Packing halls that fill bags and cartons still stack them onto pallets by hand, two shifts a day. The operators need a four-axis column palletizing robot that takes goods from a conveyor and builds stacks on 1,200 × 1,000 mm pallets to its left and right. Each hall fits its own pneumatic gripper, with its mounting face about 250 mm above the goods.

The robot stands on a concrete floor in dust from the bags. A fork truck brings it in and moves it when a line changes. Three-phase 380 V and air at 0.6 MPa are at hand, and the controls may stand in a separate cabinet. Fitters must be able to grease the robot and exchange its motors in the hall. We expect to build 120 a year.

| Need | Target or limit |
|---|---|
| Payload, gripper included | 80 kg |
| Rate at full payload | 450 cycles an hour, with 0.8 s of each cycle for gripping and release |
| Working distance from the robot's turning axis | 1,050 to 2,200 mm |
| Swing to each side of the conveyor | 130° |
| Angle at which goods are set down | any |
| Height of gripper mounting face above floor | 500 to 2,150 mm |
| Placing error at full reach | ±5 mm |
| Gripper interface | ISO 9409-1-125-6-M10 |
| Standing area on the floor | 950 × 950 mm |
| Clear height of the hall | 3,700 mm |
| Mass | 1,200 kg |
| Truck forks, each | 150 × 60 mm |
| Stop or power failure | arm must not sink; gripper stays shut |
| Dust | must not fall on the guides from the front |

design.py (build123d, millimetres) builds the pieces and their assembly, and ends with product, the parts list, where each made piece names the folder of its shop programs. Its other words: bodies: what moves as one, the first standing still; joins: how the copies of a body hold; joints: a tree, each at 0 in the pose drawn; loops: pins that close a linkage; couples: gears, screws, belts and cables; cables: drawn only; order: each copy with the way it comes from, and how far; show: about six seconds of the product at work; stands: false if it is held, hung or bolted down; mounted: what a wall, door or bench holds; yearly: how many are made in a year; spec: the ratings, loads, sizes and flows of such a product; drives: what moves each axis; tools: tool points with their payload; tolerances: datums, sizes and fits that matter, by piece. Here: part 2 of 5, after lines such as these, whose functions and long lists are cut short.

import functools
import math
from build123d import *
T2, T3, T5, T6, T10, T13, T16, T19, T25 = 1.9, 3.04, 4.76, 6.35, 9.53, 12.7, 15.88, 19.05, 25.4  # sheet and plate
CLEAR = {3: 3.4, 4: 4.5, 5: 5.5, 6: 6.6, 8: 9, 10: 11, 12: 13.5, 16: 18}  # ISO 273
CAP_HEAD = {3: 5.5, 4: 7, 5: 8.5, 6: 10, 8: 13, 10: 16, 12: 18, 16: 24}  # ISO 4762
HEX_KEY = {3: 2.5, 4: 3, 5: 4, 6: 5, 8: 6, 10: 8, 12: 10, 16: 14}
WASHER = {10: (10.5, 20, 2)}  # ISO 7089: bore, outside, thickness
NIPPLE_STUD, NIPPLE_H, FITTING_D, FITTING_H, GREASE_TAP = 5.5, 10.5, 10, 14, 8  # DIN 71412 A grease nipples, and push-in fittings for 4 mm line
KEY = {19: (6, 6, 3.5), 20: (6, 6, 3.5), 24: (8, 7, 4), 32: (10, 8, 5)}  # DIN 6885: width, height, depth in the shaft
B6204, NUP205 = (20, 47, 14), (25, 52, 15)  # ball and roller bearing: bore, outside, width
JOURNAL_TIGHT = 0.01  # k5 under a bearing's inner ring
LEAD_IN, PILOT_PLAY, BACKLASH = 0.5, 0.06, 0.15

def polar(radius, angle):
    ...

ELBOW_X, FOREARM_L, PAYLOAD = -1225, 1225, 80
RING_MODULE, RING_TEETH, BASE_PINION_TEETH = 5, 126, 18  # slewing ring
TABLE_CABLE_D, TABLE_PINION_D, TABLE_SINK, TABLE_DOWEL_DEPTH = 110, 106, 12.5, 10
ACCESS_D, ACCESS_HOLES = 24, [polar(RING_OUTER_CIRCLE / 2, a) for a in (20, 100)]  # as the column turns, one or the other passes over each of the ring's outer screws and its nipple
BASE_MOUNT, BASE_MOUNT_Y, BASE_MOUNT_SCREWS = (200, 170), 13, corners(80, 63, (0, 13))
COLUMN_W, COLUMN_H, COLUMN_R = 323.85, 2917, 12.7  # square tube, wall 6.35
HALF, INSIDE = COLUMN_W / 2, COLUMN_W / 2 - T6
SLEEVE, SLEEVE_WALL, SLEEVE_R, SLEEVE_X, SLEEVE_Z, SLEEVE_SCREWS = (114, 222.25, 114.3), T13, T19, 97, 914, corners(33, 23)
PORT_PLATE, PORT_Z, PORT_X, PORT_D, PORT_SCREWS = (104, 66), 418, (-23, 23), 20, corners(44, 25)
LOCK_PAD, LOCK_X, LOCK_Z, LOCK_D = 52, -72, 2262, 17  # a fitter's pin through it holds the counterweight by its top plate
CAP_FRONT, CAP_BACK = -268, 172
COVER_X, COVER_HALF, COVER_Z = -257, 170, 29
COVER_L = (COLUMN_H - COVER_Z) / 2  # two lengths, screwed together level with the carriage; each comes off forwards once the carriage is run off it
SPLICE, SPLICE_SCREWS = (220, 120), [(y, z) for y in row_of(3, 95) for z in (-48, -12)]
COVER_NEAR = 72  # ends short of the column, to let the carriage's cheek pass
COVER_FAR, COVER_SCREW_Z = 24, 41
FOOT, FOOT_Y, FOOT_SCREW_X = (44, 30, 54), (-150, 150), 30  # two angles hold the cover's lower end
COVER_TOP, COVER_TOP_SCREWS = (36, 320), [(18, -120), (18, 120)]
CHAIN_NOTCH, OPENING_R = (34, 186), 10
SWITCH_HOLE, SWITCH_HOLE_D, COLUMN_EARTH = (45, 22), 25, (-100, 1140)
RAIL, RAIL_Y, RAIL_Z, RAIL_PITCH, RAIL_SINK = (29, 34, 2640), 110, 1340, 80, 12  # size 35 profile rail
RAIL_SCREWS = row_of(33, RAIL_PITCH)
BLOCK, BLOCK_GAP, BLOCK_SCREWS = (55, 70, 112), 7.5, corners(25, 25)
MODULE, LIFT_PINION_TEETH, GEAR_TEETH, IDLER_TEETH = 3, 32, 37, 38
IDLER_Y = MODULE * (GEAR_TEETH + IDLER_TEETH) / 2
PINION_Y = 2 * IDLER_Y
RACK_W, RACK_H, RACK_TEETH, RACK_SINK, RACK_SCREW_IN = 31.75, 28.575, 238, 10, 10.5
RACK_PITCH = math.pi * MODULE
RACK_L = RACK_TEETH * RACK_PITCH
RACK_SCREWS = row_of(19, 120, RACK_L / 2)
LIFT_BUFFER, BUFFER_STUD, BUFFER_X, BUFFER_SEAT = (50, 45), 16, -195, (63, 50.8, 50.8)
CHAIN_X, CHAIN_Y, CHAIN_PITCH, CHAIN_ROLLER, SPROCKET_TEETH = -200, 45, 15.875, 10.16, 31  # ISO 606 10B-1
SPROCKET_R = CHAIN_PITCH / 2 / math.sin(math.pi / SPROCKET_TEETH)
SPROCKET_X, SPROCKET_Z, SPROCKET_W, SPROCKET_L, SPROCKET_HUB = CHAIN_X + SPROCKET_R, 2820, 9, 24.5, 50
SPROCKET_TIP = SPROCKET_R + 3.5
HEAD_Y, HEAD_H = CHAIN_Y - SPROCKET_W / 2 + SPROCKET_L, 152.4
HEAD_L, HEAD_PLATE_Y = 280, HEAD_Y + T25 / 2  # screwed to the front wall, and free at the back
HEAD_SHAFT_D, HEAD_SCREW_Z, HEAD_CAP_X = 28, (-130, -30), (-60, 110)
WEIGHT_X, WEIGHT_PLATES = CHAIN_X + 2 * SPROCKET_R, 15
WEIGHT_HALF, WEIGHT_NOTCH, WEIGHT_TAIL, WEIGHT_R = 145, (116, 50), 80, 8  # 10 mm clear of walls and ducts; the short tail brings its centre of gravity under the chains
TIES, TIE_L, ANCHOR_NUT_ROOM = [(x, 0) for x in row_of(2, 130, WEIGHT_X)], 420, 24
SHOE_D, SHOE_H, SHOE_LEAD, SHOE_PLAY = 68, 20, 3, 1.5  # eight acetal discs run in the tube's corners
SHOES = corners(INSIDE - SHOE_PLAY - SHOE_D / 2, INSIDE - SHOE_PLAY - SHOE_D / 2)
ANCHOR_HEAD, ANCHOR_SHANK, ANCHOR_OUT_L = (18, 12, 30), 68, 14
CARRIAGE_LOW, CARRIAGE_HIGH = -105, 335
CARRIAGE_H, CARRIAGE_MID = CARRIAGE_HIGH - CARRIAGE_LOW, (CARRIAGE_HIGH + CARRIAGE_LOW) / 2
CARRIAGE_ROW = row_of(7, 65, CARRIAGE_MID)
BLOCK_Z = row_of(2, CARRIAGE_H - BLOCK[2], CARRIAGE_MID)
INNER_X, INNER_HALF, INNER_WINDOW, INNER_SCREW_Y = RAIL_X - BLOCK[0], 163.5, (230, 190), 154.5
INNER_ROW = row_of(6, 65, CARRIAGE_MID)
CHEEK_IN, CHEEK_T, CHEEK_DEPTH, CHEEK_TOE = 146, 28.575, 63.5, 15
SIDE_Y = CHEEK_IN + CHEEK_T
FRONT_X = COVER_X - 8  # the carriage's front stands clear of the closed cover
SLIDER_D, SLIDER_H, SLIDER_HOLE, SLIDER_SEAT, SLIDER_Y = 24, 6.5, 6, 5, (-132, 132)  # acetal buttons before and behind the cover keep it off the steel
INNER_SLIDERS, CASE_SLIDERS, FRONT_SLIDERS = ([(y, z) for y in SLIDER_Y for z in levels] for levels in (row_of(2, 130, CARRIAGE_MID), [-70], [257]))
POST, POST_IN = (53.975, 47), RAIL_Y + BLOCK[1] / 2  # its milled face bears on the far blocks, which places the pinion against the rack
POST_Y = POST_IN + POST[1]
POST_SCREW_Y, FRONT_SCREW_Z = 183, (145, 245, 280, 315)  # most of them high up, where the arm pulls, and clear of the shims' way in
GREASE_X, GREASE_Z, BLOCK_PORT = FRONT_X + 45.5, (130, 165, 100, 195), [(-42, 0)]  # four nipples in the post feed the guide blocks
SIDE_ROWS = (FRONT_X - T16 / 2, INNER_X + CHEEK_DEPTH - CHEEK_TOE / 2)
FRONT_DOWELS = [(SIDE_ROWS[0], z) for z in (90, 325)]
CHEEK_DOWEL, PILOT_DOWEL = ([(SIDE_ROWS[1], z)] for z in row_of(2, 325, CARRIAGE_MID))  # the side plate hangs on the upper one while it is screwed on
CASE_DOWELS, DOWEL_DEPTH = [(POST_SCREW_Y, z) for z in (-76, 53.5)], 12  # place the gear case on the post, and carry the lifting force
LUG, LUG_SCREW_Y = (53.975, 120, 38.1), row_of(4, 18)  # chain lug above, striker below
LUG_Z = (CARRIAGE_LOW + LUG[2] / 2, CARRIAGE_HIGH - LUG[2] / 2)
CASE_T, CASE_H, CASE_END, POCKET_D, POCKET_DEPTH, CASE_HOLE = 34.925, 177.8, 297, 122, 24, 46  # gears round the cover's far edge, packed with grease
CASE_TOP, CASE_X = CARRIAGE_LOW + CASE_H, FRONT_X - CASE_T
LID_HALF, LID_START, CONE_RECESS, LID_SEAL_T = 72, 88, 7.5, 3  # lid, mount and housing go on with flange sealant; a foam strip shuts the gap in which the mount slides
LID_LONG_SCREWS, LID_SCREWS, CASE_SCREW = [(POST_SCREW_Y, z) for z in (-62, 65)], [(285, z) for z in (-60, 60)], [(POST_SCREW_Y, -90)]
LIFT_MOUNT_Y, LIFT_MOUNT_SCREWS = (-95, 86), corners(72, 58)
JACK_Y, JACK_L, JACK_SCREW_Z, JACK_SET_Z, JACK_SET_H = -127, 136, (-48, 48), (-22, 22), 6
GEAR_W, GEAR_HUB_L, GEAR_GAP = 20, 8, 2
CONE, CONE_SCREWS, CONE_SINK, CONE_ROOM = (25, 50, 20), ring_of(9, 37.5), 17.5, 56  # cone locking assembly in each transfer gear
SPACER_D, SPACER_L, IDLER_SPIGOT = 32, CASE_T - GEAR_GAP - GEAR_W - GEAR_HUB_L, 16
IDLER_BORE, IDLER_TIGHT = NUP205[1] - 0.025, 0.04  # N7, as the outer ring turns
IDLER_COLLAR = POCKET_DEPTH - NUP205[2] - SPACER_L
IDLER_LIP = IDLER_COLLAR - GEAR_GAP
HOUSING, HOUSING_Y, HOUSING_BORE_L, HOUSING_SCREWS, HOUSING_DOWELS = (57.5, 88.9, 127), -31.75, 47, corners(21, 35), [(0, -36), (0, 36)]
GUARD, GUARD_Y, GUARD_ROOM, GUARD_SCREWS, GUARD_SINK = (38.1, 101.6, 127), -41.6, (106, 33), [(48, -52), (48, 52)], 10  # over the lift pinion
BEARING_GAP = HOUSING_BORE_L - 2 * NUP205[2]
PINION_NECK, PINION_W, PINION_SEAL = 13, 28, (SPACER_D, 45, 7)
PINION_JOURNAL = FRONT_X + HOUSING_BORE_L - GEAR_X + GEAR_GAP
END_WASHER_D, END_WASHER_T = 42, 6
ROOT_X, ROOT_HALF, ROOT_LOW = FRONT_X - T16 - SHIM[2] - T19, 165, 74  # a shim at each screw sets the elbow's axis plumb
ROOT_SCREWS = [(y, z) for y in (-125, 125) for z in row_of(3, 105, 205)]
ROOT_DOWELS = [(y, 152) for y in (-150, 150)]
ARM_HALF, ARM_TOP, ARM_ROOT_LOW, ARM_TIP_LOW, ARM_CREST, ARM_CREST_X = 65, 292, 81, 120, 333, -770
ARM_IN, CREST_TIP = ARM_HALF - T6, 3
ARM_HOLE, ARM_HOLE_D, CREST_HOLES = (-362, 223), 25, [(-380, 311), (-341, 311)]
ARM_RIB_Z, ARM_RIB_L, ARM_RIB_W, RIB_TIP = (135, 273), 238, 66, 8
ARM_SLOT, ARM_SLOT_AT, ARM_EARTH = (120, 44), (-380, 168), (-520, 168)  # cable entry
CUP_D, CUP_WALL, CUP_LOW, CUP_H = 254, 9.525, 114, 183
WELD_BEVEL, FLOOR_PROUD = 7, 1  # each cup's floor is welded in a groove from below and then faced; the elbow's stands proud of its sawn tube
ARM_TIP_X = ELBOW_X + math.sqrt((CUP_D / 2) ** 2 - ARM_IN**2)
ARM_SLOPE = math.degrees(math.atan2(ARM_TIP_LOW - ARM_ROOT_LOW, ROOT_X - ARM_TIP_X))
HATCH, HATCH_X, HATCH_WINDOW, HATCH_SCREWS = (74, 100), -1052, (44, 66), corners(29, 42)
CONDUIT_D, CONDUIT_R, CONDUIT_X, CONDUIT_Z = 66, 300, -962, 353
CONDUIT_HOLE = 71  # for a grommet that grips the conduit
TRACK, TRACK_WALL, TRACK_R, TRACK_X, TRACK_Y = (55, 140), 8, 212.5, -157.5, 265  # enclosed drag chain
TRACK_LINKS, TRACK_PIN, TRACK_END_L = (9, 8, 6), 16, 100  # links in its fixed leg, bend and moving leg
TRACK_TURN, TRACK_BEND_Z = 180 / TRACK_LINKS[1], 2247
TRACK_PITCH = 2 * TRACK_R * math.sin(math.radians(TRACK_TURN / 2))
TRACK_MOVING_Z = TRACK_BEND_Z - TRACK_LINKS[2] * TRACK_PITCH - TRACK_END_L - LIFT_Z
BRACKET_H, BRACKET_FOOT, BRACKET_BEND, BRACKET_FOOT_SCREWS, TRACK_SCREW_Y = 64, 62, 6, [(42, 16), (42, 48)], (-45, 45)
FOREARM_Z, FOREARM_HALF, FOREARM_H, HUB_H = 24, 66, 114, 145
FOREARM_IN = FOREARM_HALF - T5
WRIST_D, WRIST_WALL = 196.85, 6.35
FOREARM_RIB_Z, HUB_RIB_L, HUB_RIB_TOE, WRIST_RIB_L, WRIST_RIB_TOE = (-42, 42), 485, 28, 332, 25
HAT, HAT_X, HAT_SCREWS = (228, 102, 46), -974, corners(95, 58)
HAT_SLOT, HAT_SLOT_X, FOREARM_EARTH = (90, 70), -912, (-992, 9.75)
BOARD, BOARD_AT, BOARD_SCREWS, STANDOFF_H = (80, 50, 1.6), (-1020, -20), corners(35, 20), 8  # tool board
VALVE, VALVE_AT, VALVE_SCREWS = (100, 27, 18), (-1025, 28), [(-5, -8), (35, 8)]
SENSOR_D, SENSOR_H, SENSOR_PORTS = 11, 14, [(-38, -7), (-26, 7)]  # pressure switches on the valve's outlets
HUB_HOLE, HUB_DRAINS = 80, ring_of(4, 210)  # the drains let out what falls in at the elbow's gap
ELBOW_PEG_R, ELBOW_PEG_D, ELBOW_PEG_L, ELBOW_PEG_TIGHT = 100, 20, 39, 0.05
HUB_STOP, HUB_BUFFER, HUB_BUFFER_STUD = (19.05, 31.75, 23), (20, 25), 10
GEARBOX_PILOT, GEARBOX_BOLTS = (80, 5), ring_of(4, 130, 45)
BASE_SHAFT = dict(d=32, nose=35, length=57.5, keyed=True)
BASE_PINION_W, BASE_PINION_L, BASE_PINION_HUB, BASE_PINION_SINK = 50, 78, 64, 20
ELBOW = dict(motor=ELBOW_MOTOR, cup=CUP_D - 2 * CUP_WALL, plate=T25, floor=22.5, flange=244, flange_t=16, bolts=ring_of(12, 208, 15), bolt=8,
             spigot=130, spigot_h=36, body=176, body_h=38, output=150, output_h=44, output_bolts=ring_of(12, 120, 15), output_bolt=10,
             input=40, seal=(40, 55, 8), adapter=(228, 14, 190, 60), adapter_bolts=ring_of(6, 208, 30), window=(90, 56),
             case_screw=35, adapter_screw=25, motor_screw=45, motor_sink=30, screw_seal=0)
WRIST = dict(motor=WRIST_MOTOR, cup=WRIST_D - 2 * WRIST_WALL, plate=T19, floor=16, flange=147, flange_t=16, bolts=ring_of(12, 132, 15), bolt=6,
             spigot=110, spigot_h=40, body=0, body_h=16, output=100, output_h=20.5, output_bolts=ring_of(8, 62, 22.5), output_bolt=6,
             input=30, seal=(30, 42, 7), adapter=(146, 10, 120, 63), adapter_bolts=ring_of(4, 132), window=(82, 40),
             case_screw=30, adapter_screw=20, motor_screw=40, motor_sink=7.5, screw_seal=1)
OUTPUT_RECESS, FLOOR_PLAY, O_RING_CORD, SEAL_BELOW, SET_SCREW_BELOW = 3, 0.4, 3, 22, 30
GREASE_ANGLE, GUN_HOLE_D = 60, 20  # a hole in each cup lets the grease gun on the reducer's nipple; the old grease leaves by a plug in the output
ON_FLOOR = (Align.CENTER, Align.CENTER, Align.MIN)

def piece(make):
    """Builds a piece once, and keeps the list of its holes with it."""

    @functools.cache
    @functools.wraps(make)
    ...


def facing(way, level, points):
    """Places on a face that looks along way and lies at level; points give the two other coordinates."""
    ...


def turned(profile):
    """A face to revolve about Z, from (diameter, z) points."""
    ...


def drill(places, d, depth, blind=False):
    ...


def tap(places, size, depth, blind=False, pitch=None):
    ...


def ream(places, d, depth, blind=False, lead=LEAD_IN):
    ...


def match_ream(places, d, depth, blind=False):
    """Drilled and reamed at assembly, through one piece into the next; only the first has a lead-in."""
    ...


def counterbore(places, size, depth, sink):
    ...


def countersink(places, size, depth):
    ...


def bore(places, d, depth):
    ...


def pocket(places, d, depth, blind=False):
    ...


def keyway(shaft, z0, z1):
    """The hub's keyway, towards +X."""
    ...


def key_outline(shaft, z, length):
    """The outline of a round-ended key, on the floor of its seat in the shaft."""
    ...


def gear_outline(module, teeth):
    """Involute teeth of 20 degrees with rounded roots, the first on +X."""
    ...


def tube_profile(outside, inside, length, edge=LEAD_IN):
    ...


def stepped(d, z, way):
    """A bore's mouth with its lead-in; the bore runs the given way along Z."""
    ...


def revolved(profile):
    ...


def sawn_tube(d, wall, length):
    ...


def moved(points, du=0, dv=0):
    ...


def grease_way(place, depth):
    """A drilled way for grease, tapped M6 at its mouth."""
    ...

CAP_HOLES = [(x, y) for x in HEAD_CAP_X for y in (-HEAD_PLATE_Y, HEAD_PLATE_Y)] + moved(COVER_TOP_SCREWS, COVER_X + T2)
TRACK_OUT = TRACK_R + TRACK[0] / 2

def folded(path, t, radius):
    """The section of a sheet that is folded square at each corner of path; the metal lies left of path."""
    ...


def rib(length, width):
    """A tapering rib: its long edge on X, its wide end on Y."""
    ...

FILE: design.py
@piece
def make_buffer_seat():
    with BuildPart() as seat:
        Box(*BUFFER_SEAT, align=(Align.MAX, Align.CENTER, Align.MIN))
        tap(facing("-Z", 0, [(BUFFER_X + HALF, 0)]), 10, BUFFER_STUD + 3, blind=True)
    return seat.part


def studded_cylinder(d, height, stud, length):
    return revolved([(0, -length), (stud - 1, -length), (stud, 0.5 - length), (stud, 0), (d, 0), (d, height - 2), (d - 4, height), (0, height)])


@piece
def make_lift_buffer():
    return studded_cylinder(*LIFT_BUFFER, 10, BUFFER_STUD)


@piece
def make_fork_sleeve():
    with BuildPart() as sleeve:
        with BuildSketch(Plane.YZ):
            with Locations((SLEEVE[1] / 2, 0)):
                RectangleRounded(*SLEEVE[1:], SLEEVE_R)
                RectangleRounded(SLEEVE[1] - 2 * SLEEVE_WALL, SLEEVE[2] - 2 * SLEEVE_WALL, SLEEVE_R - SLEEVE_WALL, mode=Mode.SUBTRACT)
        extrude(amount=SLEEVE[0] / 2, both=True)
        drill(facing("-Y", 0, SLEEVE_SCREWS), CLEAR[10], SLEEVE_WALL)
    return sleeve.part


@piece
def make_port_plate():
    with BuildPart() as plate:
        with BuildSketch(Plane.XZ):
            RectangleRounded(*PORT_PLATE, 2)
        extrude(amount=T3)
        drill(facing("-Y", -T3, [(x, 0) for x in PORT_X]), PORT_D, T3)
        drill(facing("-Y", -T3, PORT_SCREWS), CLEAR[4], T3)
    return plate.part


def grommet(hole_d, inside, t, barb=2.5):
    lip, catch = hole_d + 5, hole_d + 2 * barb
    return revolved([(inside, 2), (lip, 2), (lip, 0), (hole_d, 0), (hole_d, -t), (catch, -t), (catch, -t - 2), (inside, -t - 2)])


@piece
def make_grommet():
    return grommet(PORT_D, 11, T3)


@piece
def make_switch_grommet():
    return grommet(SWITCH_HOLE_D, 16, T6, barb=1)


@piece
def make_access_plug():
    return grommet(ACCESS_D, 0, T19, barb=1)


def edge_guard(slot, t):
    """Rubber channel round a slot in a wall that lies from z = 0 down to -t."""
    with BuildPart() as guard:
        for z, depth, lip in ((2, 2, 2.5), (0, t, 0), (-t, 2, 2.5)):
            with BuildSketch(Plane.XY.offset(z)):
                RectangleRounded(slot[0] + 2 * lip, slot[1] + 2 * lip, OPENING_R + lip)
                RectangleRounded(slot[0] - 4, slot[1] - 4, OPENING_R - 2, mode=Mode.SUBTRACT)
            extrude(amount=-depth)
    return guard.part


@piece
def make_cap():
    with BuildPart() as cap:
        with BuildSketch():
            with Locations(((CAP_FRONT + CAP_BACK) / 2, 0)):
                RectangleRounded(CAP_BACK - CAP_FRONT, 2 * COVER_HALF, 2)
        extrude(amount=T5)
        countersink(facing("+Z", T5, CAP_HOLES), 5, T5)
    return cap.part


COVER_PATH = [(COVER_FAR, COVER_HALF), (0, COVER_HALF), (0, -COVER_HALF), (COVER_NEAR, -COVER_HALF)]


@piece
def make_upper_cover():
    with BuildPart() as cover:
        extrude(folded(COVER_PATH, T2, T2), COVER_L, dir=(0, 0, 1))
    return cover.part


@piece
def make_lower_cover():
    with BuildPart() as cover:
        extrude(folded(COVER_PATH, T2, T2), COVER_L, dir=(0, 0, 1))
        drill(facing("-X", 0, [(y, COVER_SCREW_Z - COVER_Z) for y in FOOT_Y]), CLEAR[6], T2)
        drill(facing("-X", 0, moved(SPLICE_SCREWS, 0, COVER_L)), CLEAR[5], T2)
    return cover.part


@piece
def make_cover_splice():
    with BuildPart() as splice:
        with BuildSketch(Plane.YZ):
            RectangleRounded(*SPLICE, 5)
        extrude(amount=T5)
        tap(facing("-X", 0, SPLICE_SCREWS), 5, T5)
    return splice.part


FOOT_PATH = [(0, FOOT[2]), (0, 0), (FOOT[0], 0)]


@piece
def make_cover_foot():
    with BuildPart() as foot:
        extrude(Plane.XZ * folded(FOOT_PATH, T5, BRACKET_BEND), FOOT[1] / 2, both=True)
        drill(facing("+Z", T5, [(FOOT_SCREW_X, 0)]), CLEAR[8], T5)
        tap(facing("-X", 0, [(0, COVER_SCREW_Z)]), 6, T5)
    return foot.part


@piece
def make_cover_top():
    with BuildPart() as plate:
        with BuildSketch():
            Rectangle(*COVER_TOP, align=(Align.MIN, Align.CENTER))
        extrude(amount=-T6)
        tap(facing("+Z", 0, COVER_TOP_SCREWS), 5, T6)
    return plate.part


def rail_section(play=0):
    """The rail's section, from its seat towards -X, with a raceway in each flank."""
    h, w = RAIL[0] + play, RAIL[1] / 2 + play
    flank = [(0, w), (-9, w), (-13, w - 4), (-17, w - 4), (-21, w), (2 - h, w), (-h, w - 2)]
    with BuildSketch() as section:
        Polygon(*flank, *[(x, -y) for x, y in flank[::-1]], align=None)
    return section.sketch


@piece
def make_rail():
    with BuildPart() as rail:
        extrude(rail_section(), RAIL[2] / 2, both=True)
        counterbore(facing("-X", -RAIL[0], [(0, z) for z in RAIL_SCREWS]), 8, RAIL[0], RAIL_SINK)
    return rail.part


@piece
def make_guide_block():
    with BuildPart() as block:
        with Locations((-BLOCK_GAP, 0, 0)):
            Box(BLOCK[0] - BLOCK_GAP, BLOCK[1], 80, align=(Align.MAX, Align.CENTER, Align.CENTER))
            Box(BLOCK[0] - BLOCK_GAP - 1, BLOCK[1] - 2, BLOCK[2], align=(Align.MAX, Align.CENTER, Align.CENTER))
        extrude(rail_section(0.04), BLOCK[2], both=True, mode=Mode.SUBTRACT)
        tap(facing("-X", -BLOCK[0], BLOCK_SCREWS), 8, 12, blind=True)
        tap(facing("+Z", BLOCK[2] / 2, BLOCK_PORT), 6, GREASE_TAP, blind=True)
    return block.part


@piece
def make_rack():
    line, flank = RACK_H - MODULE, math.tan(math.radians(20))
    half = lambda height: RACK_PITCH / 4 + BACKLASH / 2 + height * flank
    gap = [(-1.25 * MODULE, -half(-1.25 * MODULE)), (MODULE, -half(MODULE)), (MODULE, half(MODULE)), (-1.25 * MODULE, half(-1.25 * MODULE))]
    teeth = [p for k in range(RACK_TEETH) for p in moved([gap[1], gap[0], gap[3], gap[2]], line, (k + 0.5) * RACK_PITCH)]
    with BuildPart() as rack:
        with BuildSketch(Plane.YZ):
            Polygon((0, 0), (RACK_H, 0), *teeth, (RACK_H, RACK_L), (0, RACK_L), align=None)
        extrude(amount=-RACK_W)
        counterbore(facing("-X", -RACK_W, [(RACK_SCREW_IN, z) for z in RACK_SCREWS]), 8, RACK_W, RACK_SINK)
    return rack.part


# ================================================================ counterweight
def head_plate(side):
    """Stands out from the column's front wall under the cap, and carries one end of the sprocket shaft."""
    way = "-Y" if side > 0 else "+Y"
    with BuildPart() as plate:
        with Locations((-INSIDE, 0, 0)):
            Box(HEAD_L, T25, HEAD_H, align=(Align.MIN, Align.CENTER, Align.MAX))
        seat = facing(way, -side * T25 / 2, [(SPROCKET_X, SPROCKET_Z - COLUMN_H)])
        bore(seat, B6204[1], B6204[2])
        pocket(seat, 40, T25)
        tap(facing("-X", -INSIDE, [(0, z) for z in HEAD_SCREW_Z]), 10, 22, blind=True)
        tap(facing("+Z", 0, [(x, 0) for x in HEAD_CAP_X]), 5, 11, blind=True)
    return plate.part


@piece
def make_near_head_plate():
    return head_plate(-1)


@piece
def make_far_head_plate():
    return head_plate(1)


HEAD_SHOULDER, HEAD_END, HEAD_KEY_L = CHAIN_Y - SPROCKET_W / 2, HEAD_Y + B6204[2], 20
HEAD_KEY_Z = [s * (HEAD_SHOULDER + SPROCKET_L / 2) for s in (-1, 1)]
HEAD_JOURNAL_D = B6204[0] + JOURNAL_TIGHT
_half_shaft = [(HEAD_SHAFT_D, HEAD_SHOULDER - LEAD_IN), (HEAD_SHAFT_D - 1, HEAD_SHOULDER), (HEAD_JOURNAL_D, HEAD_SHOULDER), (HEAD_JOURNAL_D, HEAD_END - 1), (B6204[0] - 2, HEAD_END), (0, HEAD_END)]
SPROCKET_SHAFT = [(d, -z) for d, z in _half_shaft[::-1]] + _half_shaft


@piece
def make_sprocket_shaft():
    with BuildPart() as shaft:
        revolve(turned(SPROCKET_SHAFT), Axis.Z)
        for z in HEAD_KEY_Z:
            extrude(key_outline(B6204[0], z, HEAD_KEY_L), 10, mode=Mode.SUBTRACT)
    return shaft.part


def key(shaft, length):
    with BuildPart() as part:
        extrude(key_outline(shaft, 0, length), KEY[shaft][1])
    return part.part


@piece
def make_sprocket_key():
    return key(B6204[0], HEAD_KEY_L)


@piece
def make_sprocket():
    with BuildPart() as sprocket:
        with BuildSketch():
            Circle(SPROCKET_TIP)
            with PolarLocations(SPROCKET_R + 0.6, SPROCKET_TEETH):
                Circle(CHAIN_ROLLER / 2 + 0.7, mode=Mode.SUBTRACT)
        extrude(amount=SPROCKET_W)
        Cylinder(SPROCKET_HUB / 2, SPROCKET_L - 1, align=ON_FLOOR)
        Cylinder(HEAD_SHAFT_D / 2, SPROCKET_L, align=ON_FLOOR)
        bore(facing("-Z", 0, [(0, 0)]), B6204[0], SPROCKET_L)
        keyway(B6204[0], 0, SPROCKET_L)
    return sprocket.part


def ball_ring(inner):
    d, outside, width = B6204
    split = d + 8.6
    return revolved(tube_profile(split, d, width, 0.3) if inner else tube_profile(outside, split + 0.1, width, 0.3))


def roller_ring(inner):
    d, outside, width = NUP205
    seat, edge, flange, track, play = (d, 0.6, 34.7, 46.5, 0) if inner else (outside, -0.6, 43.9, 46.56, 0.04)
    return revolved([(seat, 0.3), (seat + edge, 0), (flange, 0), (flange, 3 - play), (track, 3 - play), (track, width - 3 + play), (flange, width - 3 + play),
                     (flange, width), (seat + edge, width), (seat, width - 0.3)])


ANCHORS = [(0, -CHAIN_Y), (0, CHAIN_Y)]


def weight_blank(back):
    """Notched on both sides for the cable ducts; a short plate ends in the waist between the notches."""
    x, waist = WEIGHT_NOTCH[0] / 2, WEIGHT_HALF - WEIGHT_NOTCH[1]
    rear = [(x, waist), (x, WEIGHT_HALF), (back, WEIGHT_HALF)] if back == WEIGHT_HALF else [(back, waist)]
    side = [(-WEIGHT_HALF, WEIGHT_HALF), (-x, WEIGHT_HALF), (-x, waist), *rear]
    with BuildPart() as plate:
        with BuildSketch() as outline:
            Polygon(*[(u, -v) for u, v in side], *side[::-1], align=None)
            fillet(outline.vertices(), WEIGHT_R)
        extrude(amount=T25)
        drill(facing("+Z", T25, TIES), CLEAR[16], T25)
    return plate.part


@piece
def make_weight_plate():
    with BuildPart() as plate:
        add(weight_blank(WEIGHT_TAIL))
        drill(facing("+Z", T25, moved(ANCHORS, WEIGHT_X)), ANCHOR_NUT_ROOM, T25)
    return plate.part


@piece
def make_weight_end():
    with BuildPart() as plate:
        add(weight_blank(WEIGHT_HALF))
        tap(facing("-Z", 0, SHOES), 10, T25)
        drill(facing("+Z", T25, moved(ANCHORS, WEIGHT_X)), CLEAR[12], T25)
        drill(facing("-Y", -WEIGHT_HALF, [(LOCK_X, T25 / 2)]) + facing("+Y", WEIGHT_HALF, [(LOCK_X, T25 / 2)]), LOCK_D, 30, blind=True)
    return plate.part


GUIDE_SHOE = [(WASHER[10][0], 0), (SHOE_D - 2 * SHOE_LEAD, 0), (SHOE_D, SHOE_LEAD), (SHOE_D, SHOE_H - SHOE_LEAD), (SHOE_D - 2 * SHOE_LEAD, SHOE_H), (WASHER[10][0], SHOE_H)]


@piece
def make_guide_shoe():
    return revolved(GUIDE_SHOE)


@piece
def make_chain_anchor():
    with BuildPart() as anchor:
        Box(*ANCHOR_HEAD, align=ON_FLOOR)
        Cylinder(6, ANCHOR_SHANK, align=(Align.CENTER, Align.CENTER, Align.MAX))
        drill(facing("-Y", -ANCHOR_HEAD[1] / 2, [(0, ANCHOR_HEAD[2] - 7)]), 5.1, ANCHOR_HEAD[1])
    return anchor.part


# ================================================================ carriage
BLOCK_HOLES = [p for y in (-RAIL_Y, RAIL_Y) for z in BLOCK_Z for p in moved(BLOCK_SCREWS, y, z)]
CHEEK_HOLES = [(y, z) for y in (-INNER_SCREW_Y, INNER_SCREW_Y) for z in INNER_ROW]
LUG_HOLES = [(y, z) for y in LUG_SCREW_Y for z in LUG_Z]
FRONT_HOLES = [(POST_SCREW_Y, z) for z in FRONT_SCREW_Z]
JACK_HOLES = [(JACK_Y + T19 / 2, z) for z in JACK_SCREW_Z]
JACK_SETS = [(CASE_X - JACK_SET_H, z) for z in JACK_SET_Z]
POST_PORTS = [(GREASE_X, z) for z in GREASE_Z]
INNER_SINK = 9


@piece
def make_inner_plate():
    with BuildPart() as plate:
        with BuildSketch(Plane.YZ):
            with Locations((0, CARRIAGE_MID)):
                Rectangle(2 * INNER_HALF, CARRIAGE_H)
                RectangleRounded(*INNER_WINDOW, 30, mode=Mode.SUBTRACT)
        extrude(amount=-T19)
        counterbore(facing("-X", -T19, BLOCK_HOLES + CHEEK_HOLES + LUG_HOLES), 8, T19, INNER_SINK)
        tap(facing("-X", -T19, INNER_SLIDERS), 5, T19)
    return plate.part


SLIDER = [(SLIDER_HOLE, 0), (SLIDER_D, 0), (SLIDER_D, SLIDER_H - 2), (SLIDER_D - 4, SLIDER_H), (2.24 * 5, SLIDER_H), (2.24 * 5, SLIDER_SEAT), (SLIDER_HOLE, SLIDER_SEAT - (2.24 * 5 - SLIDER_HOLE) / 2)]


@piece
def make_cover_slider():
    return revolved(SLIDER)


@piece
def make_cheek():
    """Reaches back round the cover's near edge, from the inner plate to the side plate."""
    with BuildPart() as cheek:
        with Locations((0, -CHEEK_IN, CARRIAGE_MID)):
            Box(CHEEK_DEPTH, CHEEK_T, CARRIAGE_H, align=(Align.MIN, Align.MAX, Align.CENTER))
        with Locations((0, -INNER_HALF, CARRIAGE_MID)):
            Box(CHEEK_DEPTH - CHEEK_TOE, CHEEK_T, CARRIAGE_H, align=(Align.MIN, Align.MAX, Align.CENTER), mode=Mode.SUBTRACT)
        tap(facing("-X", 0, [p for p in CHEEK_HOLES if p[0] < 0]), 8, 17, blind=True)
        tap(facing("-Y", -SIDE_Y, [(SIDE_ROWS[1] - INNER_X, z) for z in CARRIAGE_ROW]), 8, CHEEK_T)
        ream(facing("-Y", -SIDE_Y, moved(PILOT_DOWEL, -INNER_X)), 8, DOWEL_DEPTH, blind=True)
        match_ream(facing("-Y", -SIDE_Y, moved(CHEEK_DOWEL, -INNER_X)), 8, DOWEL_DEPTH, blind=True)
    return cheek.part


@piece
def make_post():
    """Reaches round the cover's far edge, from the inner plate to the front plate and the gear case."""
    step = INNER_X - FRONT_X
    with BuildPart() as post:
        with Locations((0, POST_IN, CARRIAGE_MID)):
            Box(*POST, CARRIAGE_H, align=(Align.MIN, Align.MIN, Align.CENTER))
            Box(step, SIDE_Y - POST_IN, CARRIAGE_H, align=(Align.MIN, Align.MIN, Align.CENTER), mode=Mode.SUBTRACT)
        tap(facing("-X", step, [p for p in CHEEK_HOLES if p[0] > 0]), 8, POST[0] - step)
        tap(facing("-X", 0, FRONT_HOLES + LID_LONG_SCREWS + CASE_SCREW), 8, 19, blind=True)
        ream(facing("-X", 0, CASE_DOWELS), 8, DOWEL_DEPTH, blind=True)
        grease_way(facing("+Y", POST_Y, moved(POST_PORTS, -FRONT_X)), POST[1])
        tap(facing("-Y", POST_IN, moved(POST_PORTS, -FRONT_X)), 6, GREASE_TAP, blind=True)
    return post.part


SIDE_HOLES = [(x, z) for x in SIDE_ROWS for z in CARRIAGE_ROW]


@piece
def make_side_plate():
    with BuildPart() as plate:
        with BuildSketch(Plane.XZ):
            with Locations((-T16, CARRIAGE_MID)):
                Rectangle(INNER_X + CHEEK_DEPTH - FRONT_X + T16, CARRIAGE_H, align=(Align.MIN, Align.CENTER))
        extrude(amount=T10)
        drill(facing("-Y", -T10, moved(SIDE_HOLES, -FRONT_X)), CLEAR[8], T10)
        ream(facing("+Y", 0, moved(PILOT_DOWEL, -FRONT_X)), 8, T10)
        match_ream(facing("-Y", -T10, moved(FRONT_DOWELS + CHEEK_DOWEL, -FRONT_X)), 8, T10)
    return plate.part


@piece
def make_front_plate():
    with BuildPart() as plate:
        with BuildSketch(Plane.YZ):
            with Locations((-SIDE_Y, ROOT_LOW)):
                Rectangle(SIDE_Y + POST_Y, CARRIAGE_HIGH - ROOT_LOW, align=(Align.MIN, Align.MIN))
        extrude(amount=-T16)
        tap(facing("-X", -T16, ROOT_SCREWS), 12, T16)
        ream(facing("-X", -T16, ROOT_DOWELS), 12, T16)
        drill(facing("-X", -T16, FRONT_HOLES), CLEAR[8], T16)
        tap(facing("+X", 0, FRONT_SLIDERS), 5, 10, blind=True)
        tap(facing("-Y", -SIDE_Y, [(-T16 / 2, z) for z in CARRIAGE_ROW if z > CASE_TOP]), 8, 17, blind=True)
        match_ream(facing("-Y", -SIDE_Y, moved(FRONT_DOWELS, -FRONT_X)), 8, DOWEL_DEPTH, blind=True)
    return plate.part


@piece
def make_lug():
    with BuildPart() as lug:
        Box(*LUG, align=(Align.MIN, Align.CENTER, Align.CENTER))
        tap(facing("-X", 0, [(y, 0) for y in LUG_SCREW_Y]), 8, 17, blind=True)
        drill(facing("+Z", LUG[2] / 2, moved(ANCHORS, CHAIN_X - INNER_X)), CLEAR[12], LUG[2])
    return lug.part


GEAR_CENTRES = [(0, 0), (IDLER_Y, 0), (PINION_Y, 0)]
CASE_WALL = CASE_T - POCKET_DEPTH
CASE_PORT = facing("+Y", CASE_END, [(POCKET_DEPTH / 2 - CASE_T, 0)])
HOUSING_PORT = facing("+Y", HOUSING_Y + HOUSING[1], [(HOUSING_BORE_L / 2, 0)])
GUARD_PORT = facing("+Y", GUARD_Y + GUARD[1], [(GUARD_ROOM[1] / 2, 0)])


def gear_pocket():
    with BuildSketch() as room:
        with Locations(*GEAR_CENTRES):
            Circle(POCKET_D / 2)
    return room.sketch


@piece
def make_gear_case():
    with BuildPart() as case:
        with Locations((0, -SIDE_Y, CARRIAGE_LOW)):
            Box(CASE_T, SIDE_Y + CASE_END, CASE_H, align=(Align.MAX, Align.MIN, Align.MIN))
        extrude(Plane.YZ.offset(-CASE_T) * gear_pocket(), POCKET_DEPTH, mode=Mode.SUBTRACT)
        pocket(facing("-X", -CASE_WALL, GEAR_CENTRES[:1]), CONE_ROOM, CONE_RECESS, blind=True)
        pocket(facing("-X", -CASE_WALL, GEAR_CENTRES[2:]), CASE_HOLE, CASE_WALL)
        ream(facing("-X", -CASE_T, CASE_DOWELS), 8, CASE_T)
        tap(CASE_PORT, 6, CASE_END - PINION_Y - POCKET_D / 2 + 0.5)
        tap(facing("+X", 0, CASE_SLIDERS), 5, 10, blind=True)
        ream(facing("-X", -CASE_WALL, [GEAR_CENTRES[1]]), IDLER_SPIGOT, CASE_WALL)
        ream(facing("-X", -CASE_WALL, moved(HOUSING_DOWELS, PINION_Y)), 6, CASE_WALL)
        countersink(facing("-X", -CASE_WALL, moved(HOUSING_SCREWS, PINION_Y)), 8, CASE_WALL)
        drill(facing("-X", -CASE_T, LID_LONG_SCREWS + CASE_SCREW), CLEAR[8], CASE_T)
        tap(facing("-X", -CASE_T, LIFT_MOUNT_SCREWS + JACK_HOLES), 8, 18, blind=True)
        tap(facing("-X", -CASE_T, LID_SCREWS), 6, 14, blind=True)
        tap(facing("-Y", -SIDE_Y, [(-T16 / 2, z) for z in CARRIAGE_ROW if z < CASE_TOP]), 8, 17, blind=True)
    return case.part


@piece
def make_gear_lid():
    with BuildPart() as lid:
        with BuildSketch(Plane.YZ):
            with Locations(((LID_START + CASE_END) / 2, 0)):
                RectangleRounded(CASE_END - LID_START, 2 * LID_HALF, 4)
        extrude(amount=-T10)
        pocket(facing("+X", 0, [GEAR_CENTRES[2]]), CONE_ROOM, CONE_RECESS, blind=True)
        ream(facing("+X", 0, [GEAR_CENTRES[1]]), NUP205[0], T10)
        drill(facing("+X", 0, LID_LONG_SCREWS), CLEAR[8], T10)
        drill(facing("+X", 0, LID_SCREWS), CLEAR[6], T10)
    return lid.part


@piece
def make_lid_seal():
    with BuildPart() as strip:
        Box(T10, LID_SEAL_T, 2 * LID_HALF - 8, align=(Align.MAX, Align.MAX, Align.CENTER))
    return strip.part


def gearbox_mount(size, centre, slots, screw):
    """Carries a gearbox by its pilot, and slides along Y to set the backlash."""
    with BuildPart() as mount:
        with BuildSketch():
            with Locations((0, centre)):
                RectangleRounded(*size, 4)
            with Locations(*slots):
                SlotOverall(CLEAR[screw] + 3, CLEAR[screw] + 0.2, rotation=90, mode=Mode.SUBTRACT)
        extrude(amount=T10)
        bore(facing("+Z", T10, [(0, 0)]), GEARBOX_PILOT[0], T10)
        countersink(facing("-Z", 0, GEARBOX_BOLTS), 8, T10)
    return mount.part


@piece
def make_base_mount():
    return gearbox_mount(BASE_MOUNT, BASE_MOUNT_Y, BASE_MOUNT_SCREWS, 10)


@piece
def make_mount_pad():
    """Lies under the base mount, which slides on it and so spares the turntable's paint."""
    with BuildPart() as pad:
        with BuildSketch():
            with Locations((0, BASE_MOUNT_Y)):
                RectangleRounded(*BASE_MOUNT, 4)
            Circle(TABLE_PINION_D / 2, mode=Mode.SUBTRACT)
        extrude(amount=-T10)
        drill(facing("+Z", 0, BASE_MOUNT_SCREWS), CLEAR[10], T10)
    return pad.part


@piece
def make_lift_mount():
    return gearbox_mount((2 * LID_HALF, LIFT_MOUNT_Y[1] - LIFT_MOUNT_Y[0]), sum(LIFT_MOUNT_Y) / 2, [(z, y) for y, z in LIFT_MOUNT_SCREWS], 8)


@piece
def make_jack_bar():
    with BuildPart() as bar:
        Box(T19, T19, JACK_L, align=(Align.MAX, Align.MIN, Align.CENTER))
        drill(facing("-X", -T19, moved(JACK_HOLES, -JACK_Y)), CLEAR[8], T19)
        tap(facing("-Y", 0, [(-JACK_SET_H, z) for z in JACK_SET_Z]), 6, T19)
    return bar.part


def gear(module, teeth, width, profile, shaft=None):
    """Teeth from z = 0 to width, on a turned blank."""
    with BuildPart() as part:
        revolve(turned(profile), Axis.Z)
        with BuildSketch():
            Circle(module * teeth)
            add(gear_outline(module, teeth), mode=Mode.SUBTRACT)
        extrude(amount=width, mode=Mode.SUBTRACT)
        if shaft:
            keyway(shaft, 0, max(z for _, z in profile))
    return part.part


def hub_profile(tip, width, hub, length, d):
    return [(tip, 0), (tip, width), (hub, width), (hub, length - LEAD_IN), (hub - 1, length), (d + 1, length), (d, length - LEAD_IN)]

PINION_JOURNAL_D, GEAR_BORE = NUP205[0] + JOURNAL_TIGHT, CONE[0] + 0.04
BASE_PINION = hub_profile(RING_MODULE * (BASE_PINION_TEETH + 2), BASE_PINION_W, BASE_PINION_HUB, BASE_PINION_L, BASE_SHAFT["d"]) + [
    (BASE_SHAFT["d"], BASE_PINION_SINK), (CASE_HOLE, BASE_PINION_SINK), (CASE_HOLE, 0)]
TRANSFER_GEAR = hub_profile(MODULE * (GEAR_TEETH + 2), GEAR_W, SPACER_D, GEAR_W + GEAR_HUB_L, GEAR_BORE) + [
    (GEAR_BORE, CONE_SINK), (CONE[1], CONE_SINK), *stepped(CONE[1], 0, 1)[::-1]]
IDLER_GEAR = [(MODULE * (IDLER_TEETH + 2), 0), (MODULE * (IDLER_TEETH + 2), GEAR_W), *stepped(IDLER_BORE, GEAR_W, -1),
              (IDLER_BORE, IDLER_LIP), (CASE_HOLE, IDLER_LIP), (CASE_HOLE, 0)]
PINION_SHOULDER = PINION_W + PINION_NECK
PINION_END = PINION_SHOULDER + PINION_JOURNAL
LIFT_PINION = [(0, 0), (MODULE * (LIFT_PINION_TEETH + 2), 0), (MODULE * (LIFT_PINION_TEETH + 2), PINION_W), (SPACER_D, PINION_W), (SPACER_D, PINION_SHOULDER),
               (PINION_JOURNAL_D, PINION_SHOULDER), (PINION_JOURNAL_D, PINION_END - 1), (NUP205[0] - 2, PINION_END), (0, PINION_END)]
IDLER_END = POCKET_DEPTH + T10 - 1
IDLER_PIN = [(0, 1 - CASE_WALL), (IDLER_SPIGOT - 1, 1 - CASE_WALL), (IDLER_SPIGOT + IDLER_TIGHT, 1.5 - CASE_WALL), (IDLER_SPIGOT + IDLER_TIGHT, 0), (SPACER_D, 0), (SPACER_D, IDLER_COLLAR),
             (NUP205[0], IDLER_COLLAR), (NUP205[0], IDLER_END - 1), (NUP205[0] - 2, IDLER_END), (0, IDLER_END)]
GEAR_SPACER = tube_profile(SPACER_D, NUP205[0] + 0.2, SPACER_L, 0.3)
INNER_SPACER = tube_profile(SPACER_D, NUP205[0] + 0.2, BEARING_GAP, 0.3)
OUTER_SPACER = [(44.5, 0), (NUP205[1] - 0.2, 0), (NUP205[1] - 0.2, 4), (49.5, 4), (49.5, BEARING_GAP), (44.5, BEARING_GAP)]  # grease runs round its waist, and in by two holes
END_WASHER = [(CLEAR[8], 0), (END_WASHER_D, 0), (END_WASHER_D, END_WASHER_T - 1), (END_WASHER_D - 2, END_WASHER_T), (2.24 * 8, END_WASHER_T), (CLEAR[8], END_WASHER_T - (2.24 * 8 - CLEAR[8]) / 2)]


@piece
def make_base_pinion():
    return gear(RING_MODULE, BASE_PINION_TEETH, BASE_PINION_W, BASE_PINION, BASE_SHAFT["d"])


@piece
def make_transfer_gear():
    return gear(MODULE, GEAR_TEETH, GEAR_W, TRANSFER_GEAR)


@piece
def make_idler_gear():
    return gear(MODULE, IDLER_TEETH, GEAR_W, IDLER_GEAR)


@piece
def make_lift_pinion():
    return gear(MODULE, LIFT_PINION_TEETH, PINION_W, LIFT_PINION)


@piece
def make_cone_lock():
    """Its nine screws draw two cones together, which grip the shaft and the gear's bore."""
    with BuildPart() as lock:
        revolve(turned(tube_profile(CONE[1], CONE[0], CONE[2])), Axis.Z)
        with BuildSketch(Plane.XY.offset(CONE[2])):
            with Locations(*CONE_SCREWS):
                Circle(CAP_HEAD[6] / 2)
                RegularPolygon(HEX_KEY[6] / 2, 6, major_radius=False, mode=Mode.SUBTRACT)
        extrude(amount=6)
    return lock.part


@piece
def make_idler_pin():
    return revolved(IDLER_PIN)


@piece
def make_gear_spacer():
    return revolved(GEAR_SPACER)


@piece
def make_inner_spacer():
    return revolved(INNER_SPACER)


@piece
def make_outer_spacer():
    radius, middle = OUTER_SPACER[3][0] / 2, [(0, BEARING_GAP / 2)]
    with BuildPart() as spacer:
        revolve(turned(OUTER_SPACER), Axis.Z)
        drill(facing("+X", radius, middle) + facing("-X", -radius, middle), 4, 4)
    return spacer.part


@piece
def make_end_washer():
    return revolved(END_WASHER)


@piece
def make_pinion_housing():
    with BuildPart() as housing:
        with Locations((0, HOUSING_Y, 0)):
            Box(*HOUSING, align=(Align.MIN, Align.MIN, Align.CENTER))
        bore(facing("-X", 0, [(0, 0)]), NUP205[1], HOUSING_BORE_L)
        bore(facing("+X", HOUSING[0], [(0, 0)]), PINION_SEAL[1], HOUSING[0] - HOUSING_BORE_L)
        grease_way(HOUSING_PORT, HOUSING_Y + HOUSING[1] - NUP205[1] / 2 + 1)
        tap(facing("-X", 0, HOUSING_SCREWS), 8, 19, blind=True)
        ream(facing("-X", 0, HOUSING_DOWELS), 6, 10, blind=True)
        tap(facing("+X", HOUSING[0], GUARD_SCREWS), 5, 10, blind=True)
    return housing.part


@piece
def make_pinion_guard():
    """Open towards the rack only; its nipple greases the pinion, and so the rack."""
    with BuildPart() as guard:
        with Locations((0, GUARD_Y, 0)):
            Box(*GUARD, align=(Align.MIN, Align.MIN, Align.CENTER))
        pocket(facing("-X", 0, [(0, 0)]), *GUARD_ROOM, blind=True)
        counterbore(facing("+X", GUARD[0], GUARD_SCREWS), 5, GUARD[0], GUARD_SINK)
        tap(GUARD_PORT, 6, GUARD_Y + GUARD[1] - GUARD_ROOM[0] / 2 + 0.5)
    return guard.part


# ================================================================ inner arm; its long plates start at the root flange
ARM_L = ROOT_X - ELBOW_X
MOVING_BRACKET_HOLES = [(TRACK_X - TRACK_OUT - x, TRACK_MOVING_Z + z) for x, z in BRACKET_FOOT_SCREWS]


@piece
def make_root_flange():
    with BuildPart() as flange:
        with BuildSketch(Plane.YZ):
            with Locations((0, ROOT_LOW)):
                Rectangle(2 * ROOT_HALF, CARRIAGE_HIGH - ROOT_LOW, align=(Align.CENTER, Align.MIN))
        extrude(amount=T19)
        drill(facing("-X", 0, ROOT_SCREWS), CLEAR[12], T19)
        ream(facing("+X", T19, ROOT_DOWELS), 12, T19)
    return flange.part


def arm_side(far):
    outline = [(ROOT_X, ARM_ROOT_LOW), (ROOT_X, ARM_TOP), (ARM_TIP_X, ARM_TOP), (ARM_TIP_X, ARM_TIP_LOW)]
    with BuildPart() as side:
        with BuildSketch(Plane.XZ):
            Polygon(*moved(outline, -ROOT_X), align=None)
            if far:
                with Locations(*moved([ARM_SLOT_AT], -ROOT_X)):
                    RectangleRounded(*ARM_SLOT, OPENING_R, mode=Mode.SUBTRACT)
        extrude(amount=T6, dir=(0, 1, 0))
        if far:
            tap(facing("+Y", T6, moved(MOVING_BRACKET_HOLES, -ROOT_X)), 6, T6)
            tap(facing("+Y", T6, moved([ARM_EARTH], -ROOT_X)), 4, T6)
        else:
            drill(facing("+Y", T6, moved([ARM_HOLE], -ROOT_X)), ARM_HOLE_D, T6)
    return side.part


@piece
def make_arm_near_side():
    return arm_side(False)


@piece
def make_arm_far_side():
    return arm_side(True)


@piece
def make_arm_crest():
    outline = [(ROOT_X, ARM_CREST), (ARM_CREST_X, ARM_TOP + CREST_TIP), (ARM_CREST_X, ARM_TOP), (ROOT_X, ARM_TOP)]
    with BuildPart() as crest:
        with BuildSketch(Plane.XZ):
            Polygon(*moved(outline, -ROOT_X), align=None)
        extrude(amount=T6 / 2, both=True)
        drill(facing("+Y", T6 / 2, moved(CREST_HOLES, -ROOT_X)), CLEAR[6], T6)
    return crest.part


@piece
def make_arm_top():
    with BuildPart() as top:
        with BuildSketch():
            Rectangle(ARM_L, 2 * ARM_IN, align=(Align.MAX, Align.CENTER))
            with Locations((-ARM_L, 0)):
                Circle(CUP_D / 2, mode=Mode.SUBTRACT)
            with Locations((HATCH_X - ROOT_X, 0)):
                RectangleRounded(*HATCH_WINDOW, 8, mode=Mode.SUBTRACT)
            with Locations((CONDUIT_X - ROOT_X, 0)):
                Circle(CONDUIT_HOLE / 2, mode=Mode.SUBTRACT)
        extrude(amount=-T6)
        tap(facing("+Z", 0, moved(HATCH_SCREWS, HATCH_X - ROOT_X)), 4, T6)
    return top.part


@piece
def make_arm_bottom():
    """Slopes up to the cup; its ends leave root gaps for the welds."""
    length = ARM_L / math.cos(math.radians(ARM_SLOPE)) - 0.2
    with BuildPart() as bottom:
        with BuildSketch():
            Rectangle(length, 2 * ARM_IN, align=(Align.MAX, Align.CENTER))
            with Locations((-length, 0)):
                Circle(CUP_D / 2 + 0.3, mode=Mode.SUBTRACT)
        extrude(amount=T6)
    return bottom.part


@piece
def make_arm_rib():
    return rib(ARM_RIB_L, ARM_RIB_W)


def motor_face(joint):
    return joint["floor"] + joint["adapter"][3]


def plug_level(joint):
    return motor_face(joint) + joint["motor"]["plug_z"]


def motor_cup(d, wall, height, joint, low=0):
    with BuildPart() as cup:
        with Locations((0, 0, low)):
            add(sawn_tube(d, wall, height - low))
        with BuildSketch(Plane.YZ):
            with Locations((0, plug_level(joint))):
                RectangleRounded(*joint["window"], OPENING_R)
        extrude(amount=d, mode=Mode.SUBTRACT)
        drill(grease_side(d / 2, motor_face(joint)), GUN_HOLE_D, wall + 2)
    return cup.part


@piece
def make_elbow_cup():
    return motor_cup(CUP_D, CUP_WALL, CUP_H, ELBOW, FLOOR_PROUD)


def floor_stock(joint):
    """What facing takes off each side of a cup's floor."""
    return (joint["plate"] - joint["floor"]) / 2


def spot_face(joint):
    return joint["adapter"][0] + 2


def cup_floor(joint):
    with BuildPart() as floor:
        Cylinder((joint["cup"] - FLOOR_PLAY) / 2, joint["floor"] + floor_stock(joint), align=ON_FLOOR)
        chamfer(floor.edges().sort_by(Axis.Z)[0], WELD_BEVEL)
        with Locations((0, 0, joint["floor"])):
            Cylinder(spot_face(joint) / 2, floor_stock(joint), align=ON_FLOOR, mode=Mode.SUBTRACT)
        bore(facing("-Z", 0, [(0, 0)]), joint["spigot"], joint["floor"])
        drill(facing("-Z", 0, joint["bolts"]), CLEAR[joint["bolt"]], joint["floor"])
        tap(facing("+Z", joint["floor"], joint["adapter_bolts"]), joint["bolt"], joint["floor"])
        if joint is ELBOW:
            ream(facing("-Z", 0, [(ELBOW_PEG_R, 0)]), ELBOW_PEG_D, joint["floor"])
    return floor.part


@piece
def make_elbow_floor():
    return cup_floor(ELBOW)


_peg_top, _peg_d = ELBOW["floor"] - 0.5, ELBOW_PEG_D + ELBOW_PEG_TIGHT
ELBOW_PEG = [(0, -ELBOW_PEG_L), (ELBOW_PEG_D - 2, -ELBOW_PEG_L), (_peg_d, 1 - ELBOW_PEG_L), (_peg_d, _peg_top - 1), (ELBOW_PEG_D - 2, _peg_top), (0, _peg_top)]


@piece
def make_elbow_stop_peg():
    """Pressed into the cup's floor from below; it also clocks the reducer by a hole in its flange."""
    return revolved(ELBOW_PEG)


@piece
def make_hatch():
    with BuildPart() as hatch:
        with BuildSketch():
            RectangleRounded(*HATCH, 3)
        extrude(amount=T2)
        drill(facing("+Z", T2, HATCH_SCREWS), CLEAR[4], T2)
    return hatch.part


@piece
def make_arm_grommet():
    return grommet(CONDUIT_HOLE, CONDUIT_D, T6)


def track_pins(lift=0):
    """The drag chain's pins, from the centre of its bend, which rises half as far as the carriage."""
    fixed, bend, _ = TRACK_LINKS
    pins = []
    for k in range(sum(TRACK_LINKS) + 1):
        along = k - fixed - lift / 2 / TRACK_PITCH
        x, z = polar(TRACK_R, TRACK_TURN * min(max(along, 0), bend))
        pins.append(Vector(x, 0, z + TRACK_PITCH * (min(along, 0) - max(along - bend, 0))))
    return pins


def track_headings(lift=0):
    """Each link's angle from upright."""
    pins = track_pins(lift)
    return [math.degrees(math.atan2(abs(a.X - b.X), b.Z - a.Z)) for a, b in zip(pins, pins[1:])]


LINK_PINS, LINK_ROOM = [(0, 0), (0, TRACK_PITCH)], (TRACK[0] - 2 * TRACK_WALL, TRACK[1] - 2 * TRACK_WALL)


@piece
def make_outer_link():
    with BuildPart() as link:
        with BuildSketch(Plane.XZ):
            with Locations((0, TRACK_PITCH / 2)):
                SlotCenterToCenter(TRACK_PITCH, TRACK[0], rotation=90)
            with Locations(*LINK_PINS):
                Circle(TRACK_PIN / 2, mode=Mode.SUBTRACT)
        extrude(amount=TRACK[1] / 2, both=True)
        Box(*LINK_ROOM, 4 * TRACK_PITCH, mode=Mode.SUBTRACT)
    return link.part


@piece
def make_inner_link():
    """Bends towards -X only; its pins snap into the outer links."""
    half, back, relief = TRACK[0] / 2, 3, 13
    with BuildPart() as link:
        with BuildSketch(Plane.XZ):
            Polygon(LINK_PINS[0], (half, back), (half, TRACK_PITCH - back), LINK_PINS[1], (-half, TRACK_PITCH - relief), (-half, relief), align=None)
            with Locations(*LINK_PINS):
                Circle(half + 0.2, mode=Mode.SUBTRACT)
        extrude(amount=TRACK[1] / 2, both=True)
        with BuildSketch(Plane.XZ):
            with Locations((0, TRACK_PITCH / 2)):
                SlotCenterToCenter(TRACK_PITCH, TRACK_PIN + 8, rotation=90)
        extrude(amount=LINK_ROOM[1] / 2 - 0.2, both=True)
        with BuildSketch(Plane.XZ):
            with Locations(*LINK_PINS):
                Circle(TRACK_PIN / 2 - 0.1)
        extrude(amount=TRACK[1] / 2, both=True)
        Box(LINK_ROOM[0], LINK_ROOM[1] - TRACK_WALL, 4 * TRACK_PITCH, mode=Mode.SUBTRACT)
    return link.part


@piece
def make_end_link():
    with BuildPart() as link:
        with BuildSketch(Plane.XZ):
            Circle(TRACK[0] / 2)
            Rectangle(TRACK[0], TRACK_END_L, align=(Align.CENTER, Align.MAX))
            Circle(TRACK_PIN / 2, mode=Mode.SUBTRACT)
        extrude(amount=TRACK[1] / 2, both=True)
        Box(*LINK_ROOM, 4 * TRACK_END_L, mode=Mode.SUBTRACT)
        tap(facing("+X", TRACK[0] / 2, [(y, BRACKET_H / 2 - TRACK_END_L) for y in TRACK_SCREW_Y]), 6, TRACK_WALL)
    return link.part


def bracket_path(wall_y):
    return [(0, TRACK_Y + TRACK[1] / 2 - wall_y), (0, 0), (BRACKET_FOOT, 0)]


def chain_bracket(wall_y):
    with BuildPart() as bracket:
        extrude(folded(bracket_path(wall_y), T5, BRACKET_BEND), BRACKET_H, dir=(0, 0, 1))
        drill(facing("+Y", T5, BRACKET_FOOT_SCREWS), CLEAR[6], T5)
        drill(facing("+X", T5, [(TRACK_Y + y - wall_y, BRACKET_H / 2) for y in TRACK_SCREW_Y]), CLEAR[6], T5)
    return bracket.part


@piece
def make_fixed_bracket():
    return chain_bracket(HALF)


@piece
def make_moving_bracket():
    return chain_bracket(ARM_HALF)


# ================================================================ forearm
FOREARM_CONDUIT_X = CONDUIT_X - 2 * CONDUIT_R - ELBOW_X
HUB_FLOOR_Z = CUP_LOW - ELBOW["output_h"] + OUTPUT_RECESS - T25 - FOREARM_Z
HUB_FLOOR = [(HUB_HOLE, 0), (ELBOW["cup"] - FLOOR_PLAY, 0), (ELBOW["cup"] - FLOOR_PLAY, T25), *stepped(ELBOW["output"], T25, -1),
             (ELBOW["output"], T25 - OUTPUT_RECESS), (HUB_HOLE, T25 - OUTPUT_RECESS)]


@piece
def make_hub():
    return sawn_tube(CUP_D, CUP_WALL, HUB_H)


@piece
def make_hub_floor():
    with BuildPart() as floor:
        revolve(turned(HUB_FLOOR), Axis.Z)
        drill(facing("+Z", T25 - OUTPUT_RECESS, ELBOW["output_bolts"]), CLEAR[ELBOW["output_bolt"]], T25 - OUTPUT_RECESS)
        drill(facing("+Z", T25, HUB_DRAINS), CLEAR[6], T25)
    return floor.part


def forearm_outline():
    with BuildSketch() as outline:
        Rectangle(FOREARM_L, 2 * FOREARM_HALF, align=(Align.MAX, Align.CENTER))
        Circle(CUP_D / 2, mode=Mode.SUBTRACT)
        with Locations((-FOREARM_L, 0)):
            Circle(WRIST_D / 2, mode=Mode.SUBTRACT)
    return outline.sketch


@piece
def make_forearm_top():
    with BuildPart() as top:
        with BuildSketch():
            add(forearm_outline())
            with Locations((FOREARM_CONDUIT_X, 0)):
                Circle(CONDUIT_HOLE / 2, mode=Mode.SUBTRACT)
            with Locations((HAT_SLOT_X, 0)):
                RectangleRounded(*HAT_SLOT, OPENING_R, mode=Mode.SUBTRACT)
        extrude(amount=-T5)
        tap(facing("+Z", 0, [*moved(HAT_SCREWS, HAT_X), FOREARM_EARTH]), 4, T5)
        tap(facing("+Z", 0, moved(BOARD_SCREWS, *BOARD_AT) + moved(VALVE_SCREWS, *VALVE_AT)), 3, T5)
    return top.part


@piece
def make_forearm_bottom():
    with BuildPart() as bottom:
        extrude(forearm_outline(), T5)
    return bottom.part


FOREARM_START = math.sqrt((CUP_D / 2) ** 2 - FOREARM_IN**2)
FOREARM_END = FOREARM_L - math.sqrt((WRIST_D / 2) ** 2 - FOREARM_IN**2)


@piece
def make_forearm_side():
    with BuildPart() as side:
        with BuildSketch(Plane.XZ):
            Rectangle(FOREARM_END - FOREARM_START, FOREARM_H - 2 * T5, align=(Align.MAX, Align.CENTER))
        extrude(amount=T5 / 2, both=True)
    return side.part


def forearm_rib(d, length, toe):
    """Ties the forearm's side to a tube of diameter d at the origin, and reaches round it to toe degrees short of its flank."""
    with BuildPart() as part:
        with BuildSketch():
            Polygon((0, FOREARM_HALF), (length, FOREARM_HALF), (length, FOREARM_HALF + RIB_TIP), polar(d / 2 + 3, 90 - toe), polar(d / 2 - 3, 90 - toe), align=None)
            Circle(d / 2, mode=Mode.SUBTRACT)
        extrude(amount=T10 / 2, both=True)
    return part.part


@piece
def make_hub_rib():
    return forearm_rib(CUP_D, HUB_RIB_L, HUB_RIB_TOE)


@piece
def make_wrist_rib():
    return forearm_rib(WRIST_D, WRIST_RIB_L, WRIST_RIB_TOE)


@piece
def make_wrist_cup():
    return motor_cup(WRIST_D, WRIST_WALL, HUB_H, WRIST)


@piece
def make_wrist_floor():
    return cup_floor(WRIST)


@piece
def make_forearm_grommet():
    return grommet(CONDUIT_HOLE, CONDUIT_D, T5)


HUB_STOP_FACE = facing("-Y", 0, [(0, 0)])


@piece
def make_hub_stop():
    with BuildPart() as stop:
        Box(*HUB_STOP, align=(Align.CENTER, Align.MIN, Align.CENTER))
        tap(HUB_STOP_FACE, 6, HUB_BUFFER_STUD + 3, blind=True)
    return stop.part


@piece
def make_hub_buffer():
    return studded_cylinder(*HUB_BUFFER, 6, HUB_BUFFER_STUD)


_hat_side = [(FOREARM_HALF, 0), (HAT[1] / 2 - T2, 0), (HAT[1] / 2 - T2, HAT[2] - T2)]
HAT_PATH = [(-y, z) for y, z in _hat_side] + _hat_side[::-1]


@piece
def make_hat():
    with BuildPart() as hat:
        extrude(Plane.YZ * folded(HAT_PATH, T2, T2), HAT[0] / 2, both=True)
        drill(facing("+Z", T2, HAT_SCREWS), CLEAR[4], T2)
    return hat.part


@piece
def make_tool_board():
    with BuildPart() as board:
        with BuildSketch():
            Rectangle(*BOARD[:2])
        extrude(amount=BOARD[2])
        drill(facing("+Z", BOARD[2], BOARD_SCREWS), 3.2, BOARD[2])
    return board.part


@piece
def make_standoff():
    with BuildPart() as standoff:
        with BuildSketch():
            RegularPolygon(2.75, 6, major_radius=False)
        extrude(amount=STANDOFF_H)
        Cylinder(1.5, 6, align=(Align.CENTER, Align.CENTER, Align.MAX))
        tap(facing("+Z", STANDOFF_H, [(0, 0)]), 3, 6, blind=True)
    return standoff.part


@piece
def make_valve():
    with BuildPart() as valve:
        Box(*VALVE, align=ON_FLOOR)
        chamfer(valve.edges().filter_by(Axis.X).group_by(Axis.Z)[-1], 1)
        drill(facing("+Z", VALVE[2], VALVE_SCREWS), CLEAR[3], VALVE[2])
        drill(facing("-X", -VALVE[0] / 2, [(y, VALVE[2] / 2) for y in (-7, 7)]), 8, 10, blind=True)
        drill(facing("+X", VALVE[0] / 2, [(0, VALVE[2] / 2)]), 10, 10, blind=True)
        tap(facing("+Z", VALVE[2], SENSOR_PORTS), 5, 6, blind=True)
    return valve.part


@piece
def make_pressure_switch():
    return studded_cylinder(SENSOR_D, SENSOR_H, 5, 4.5)
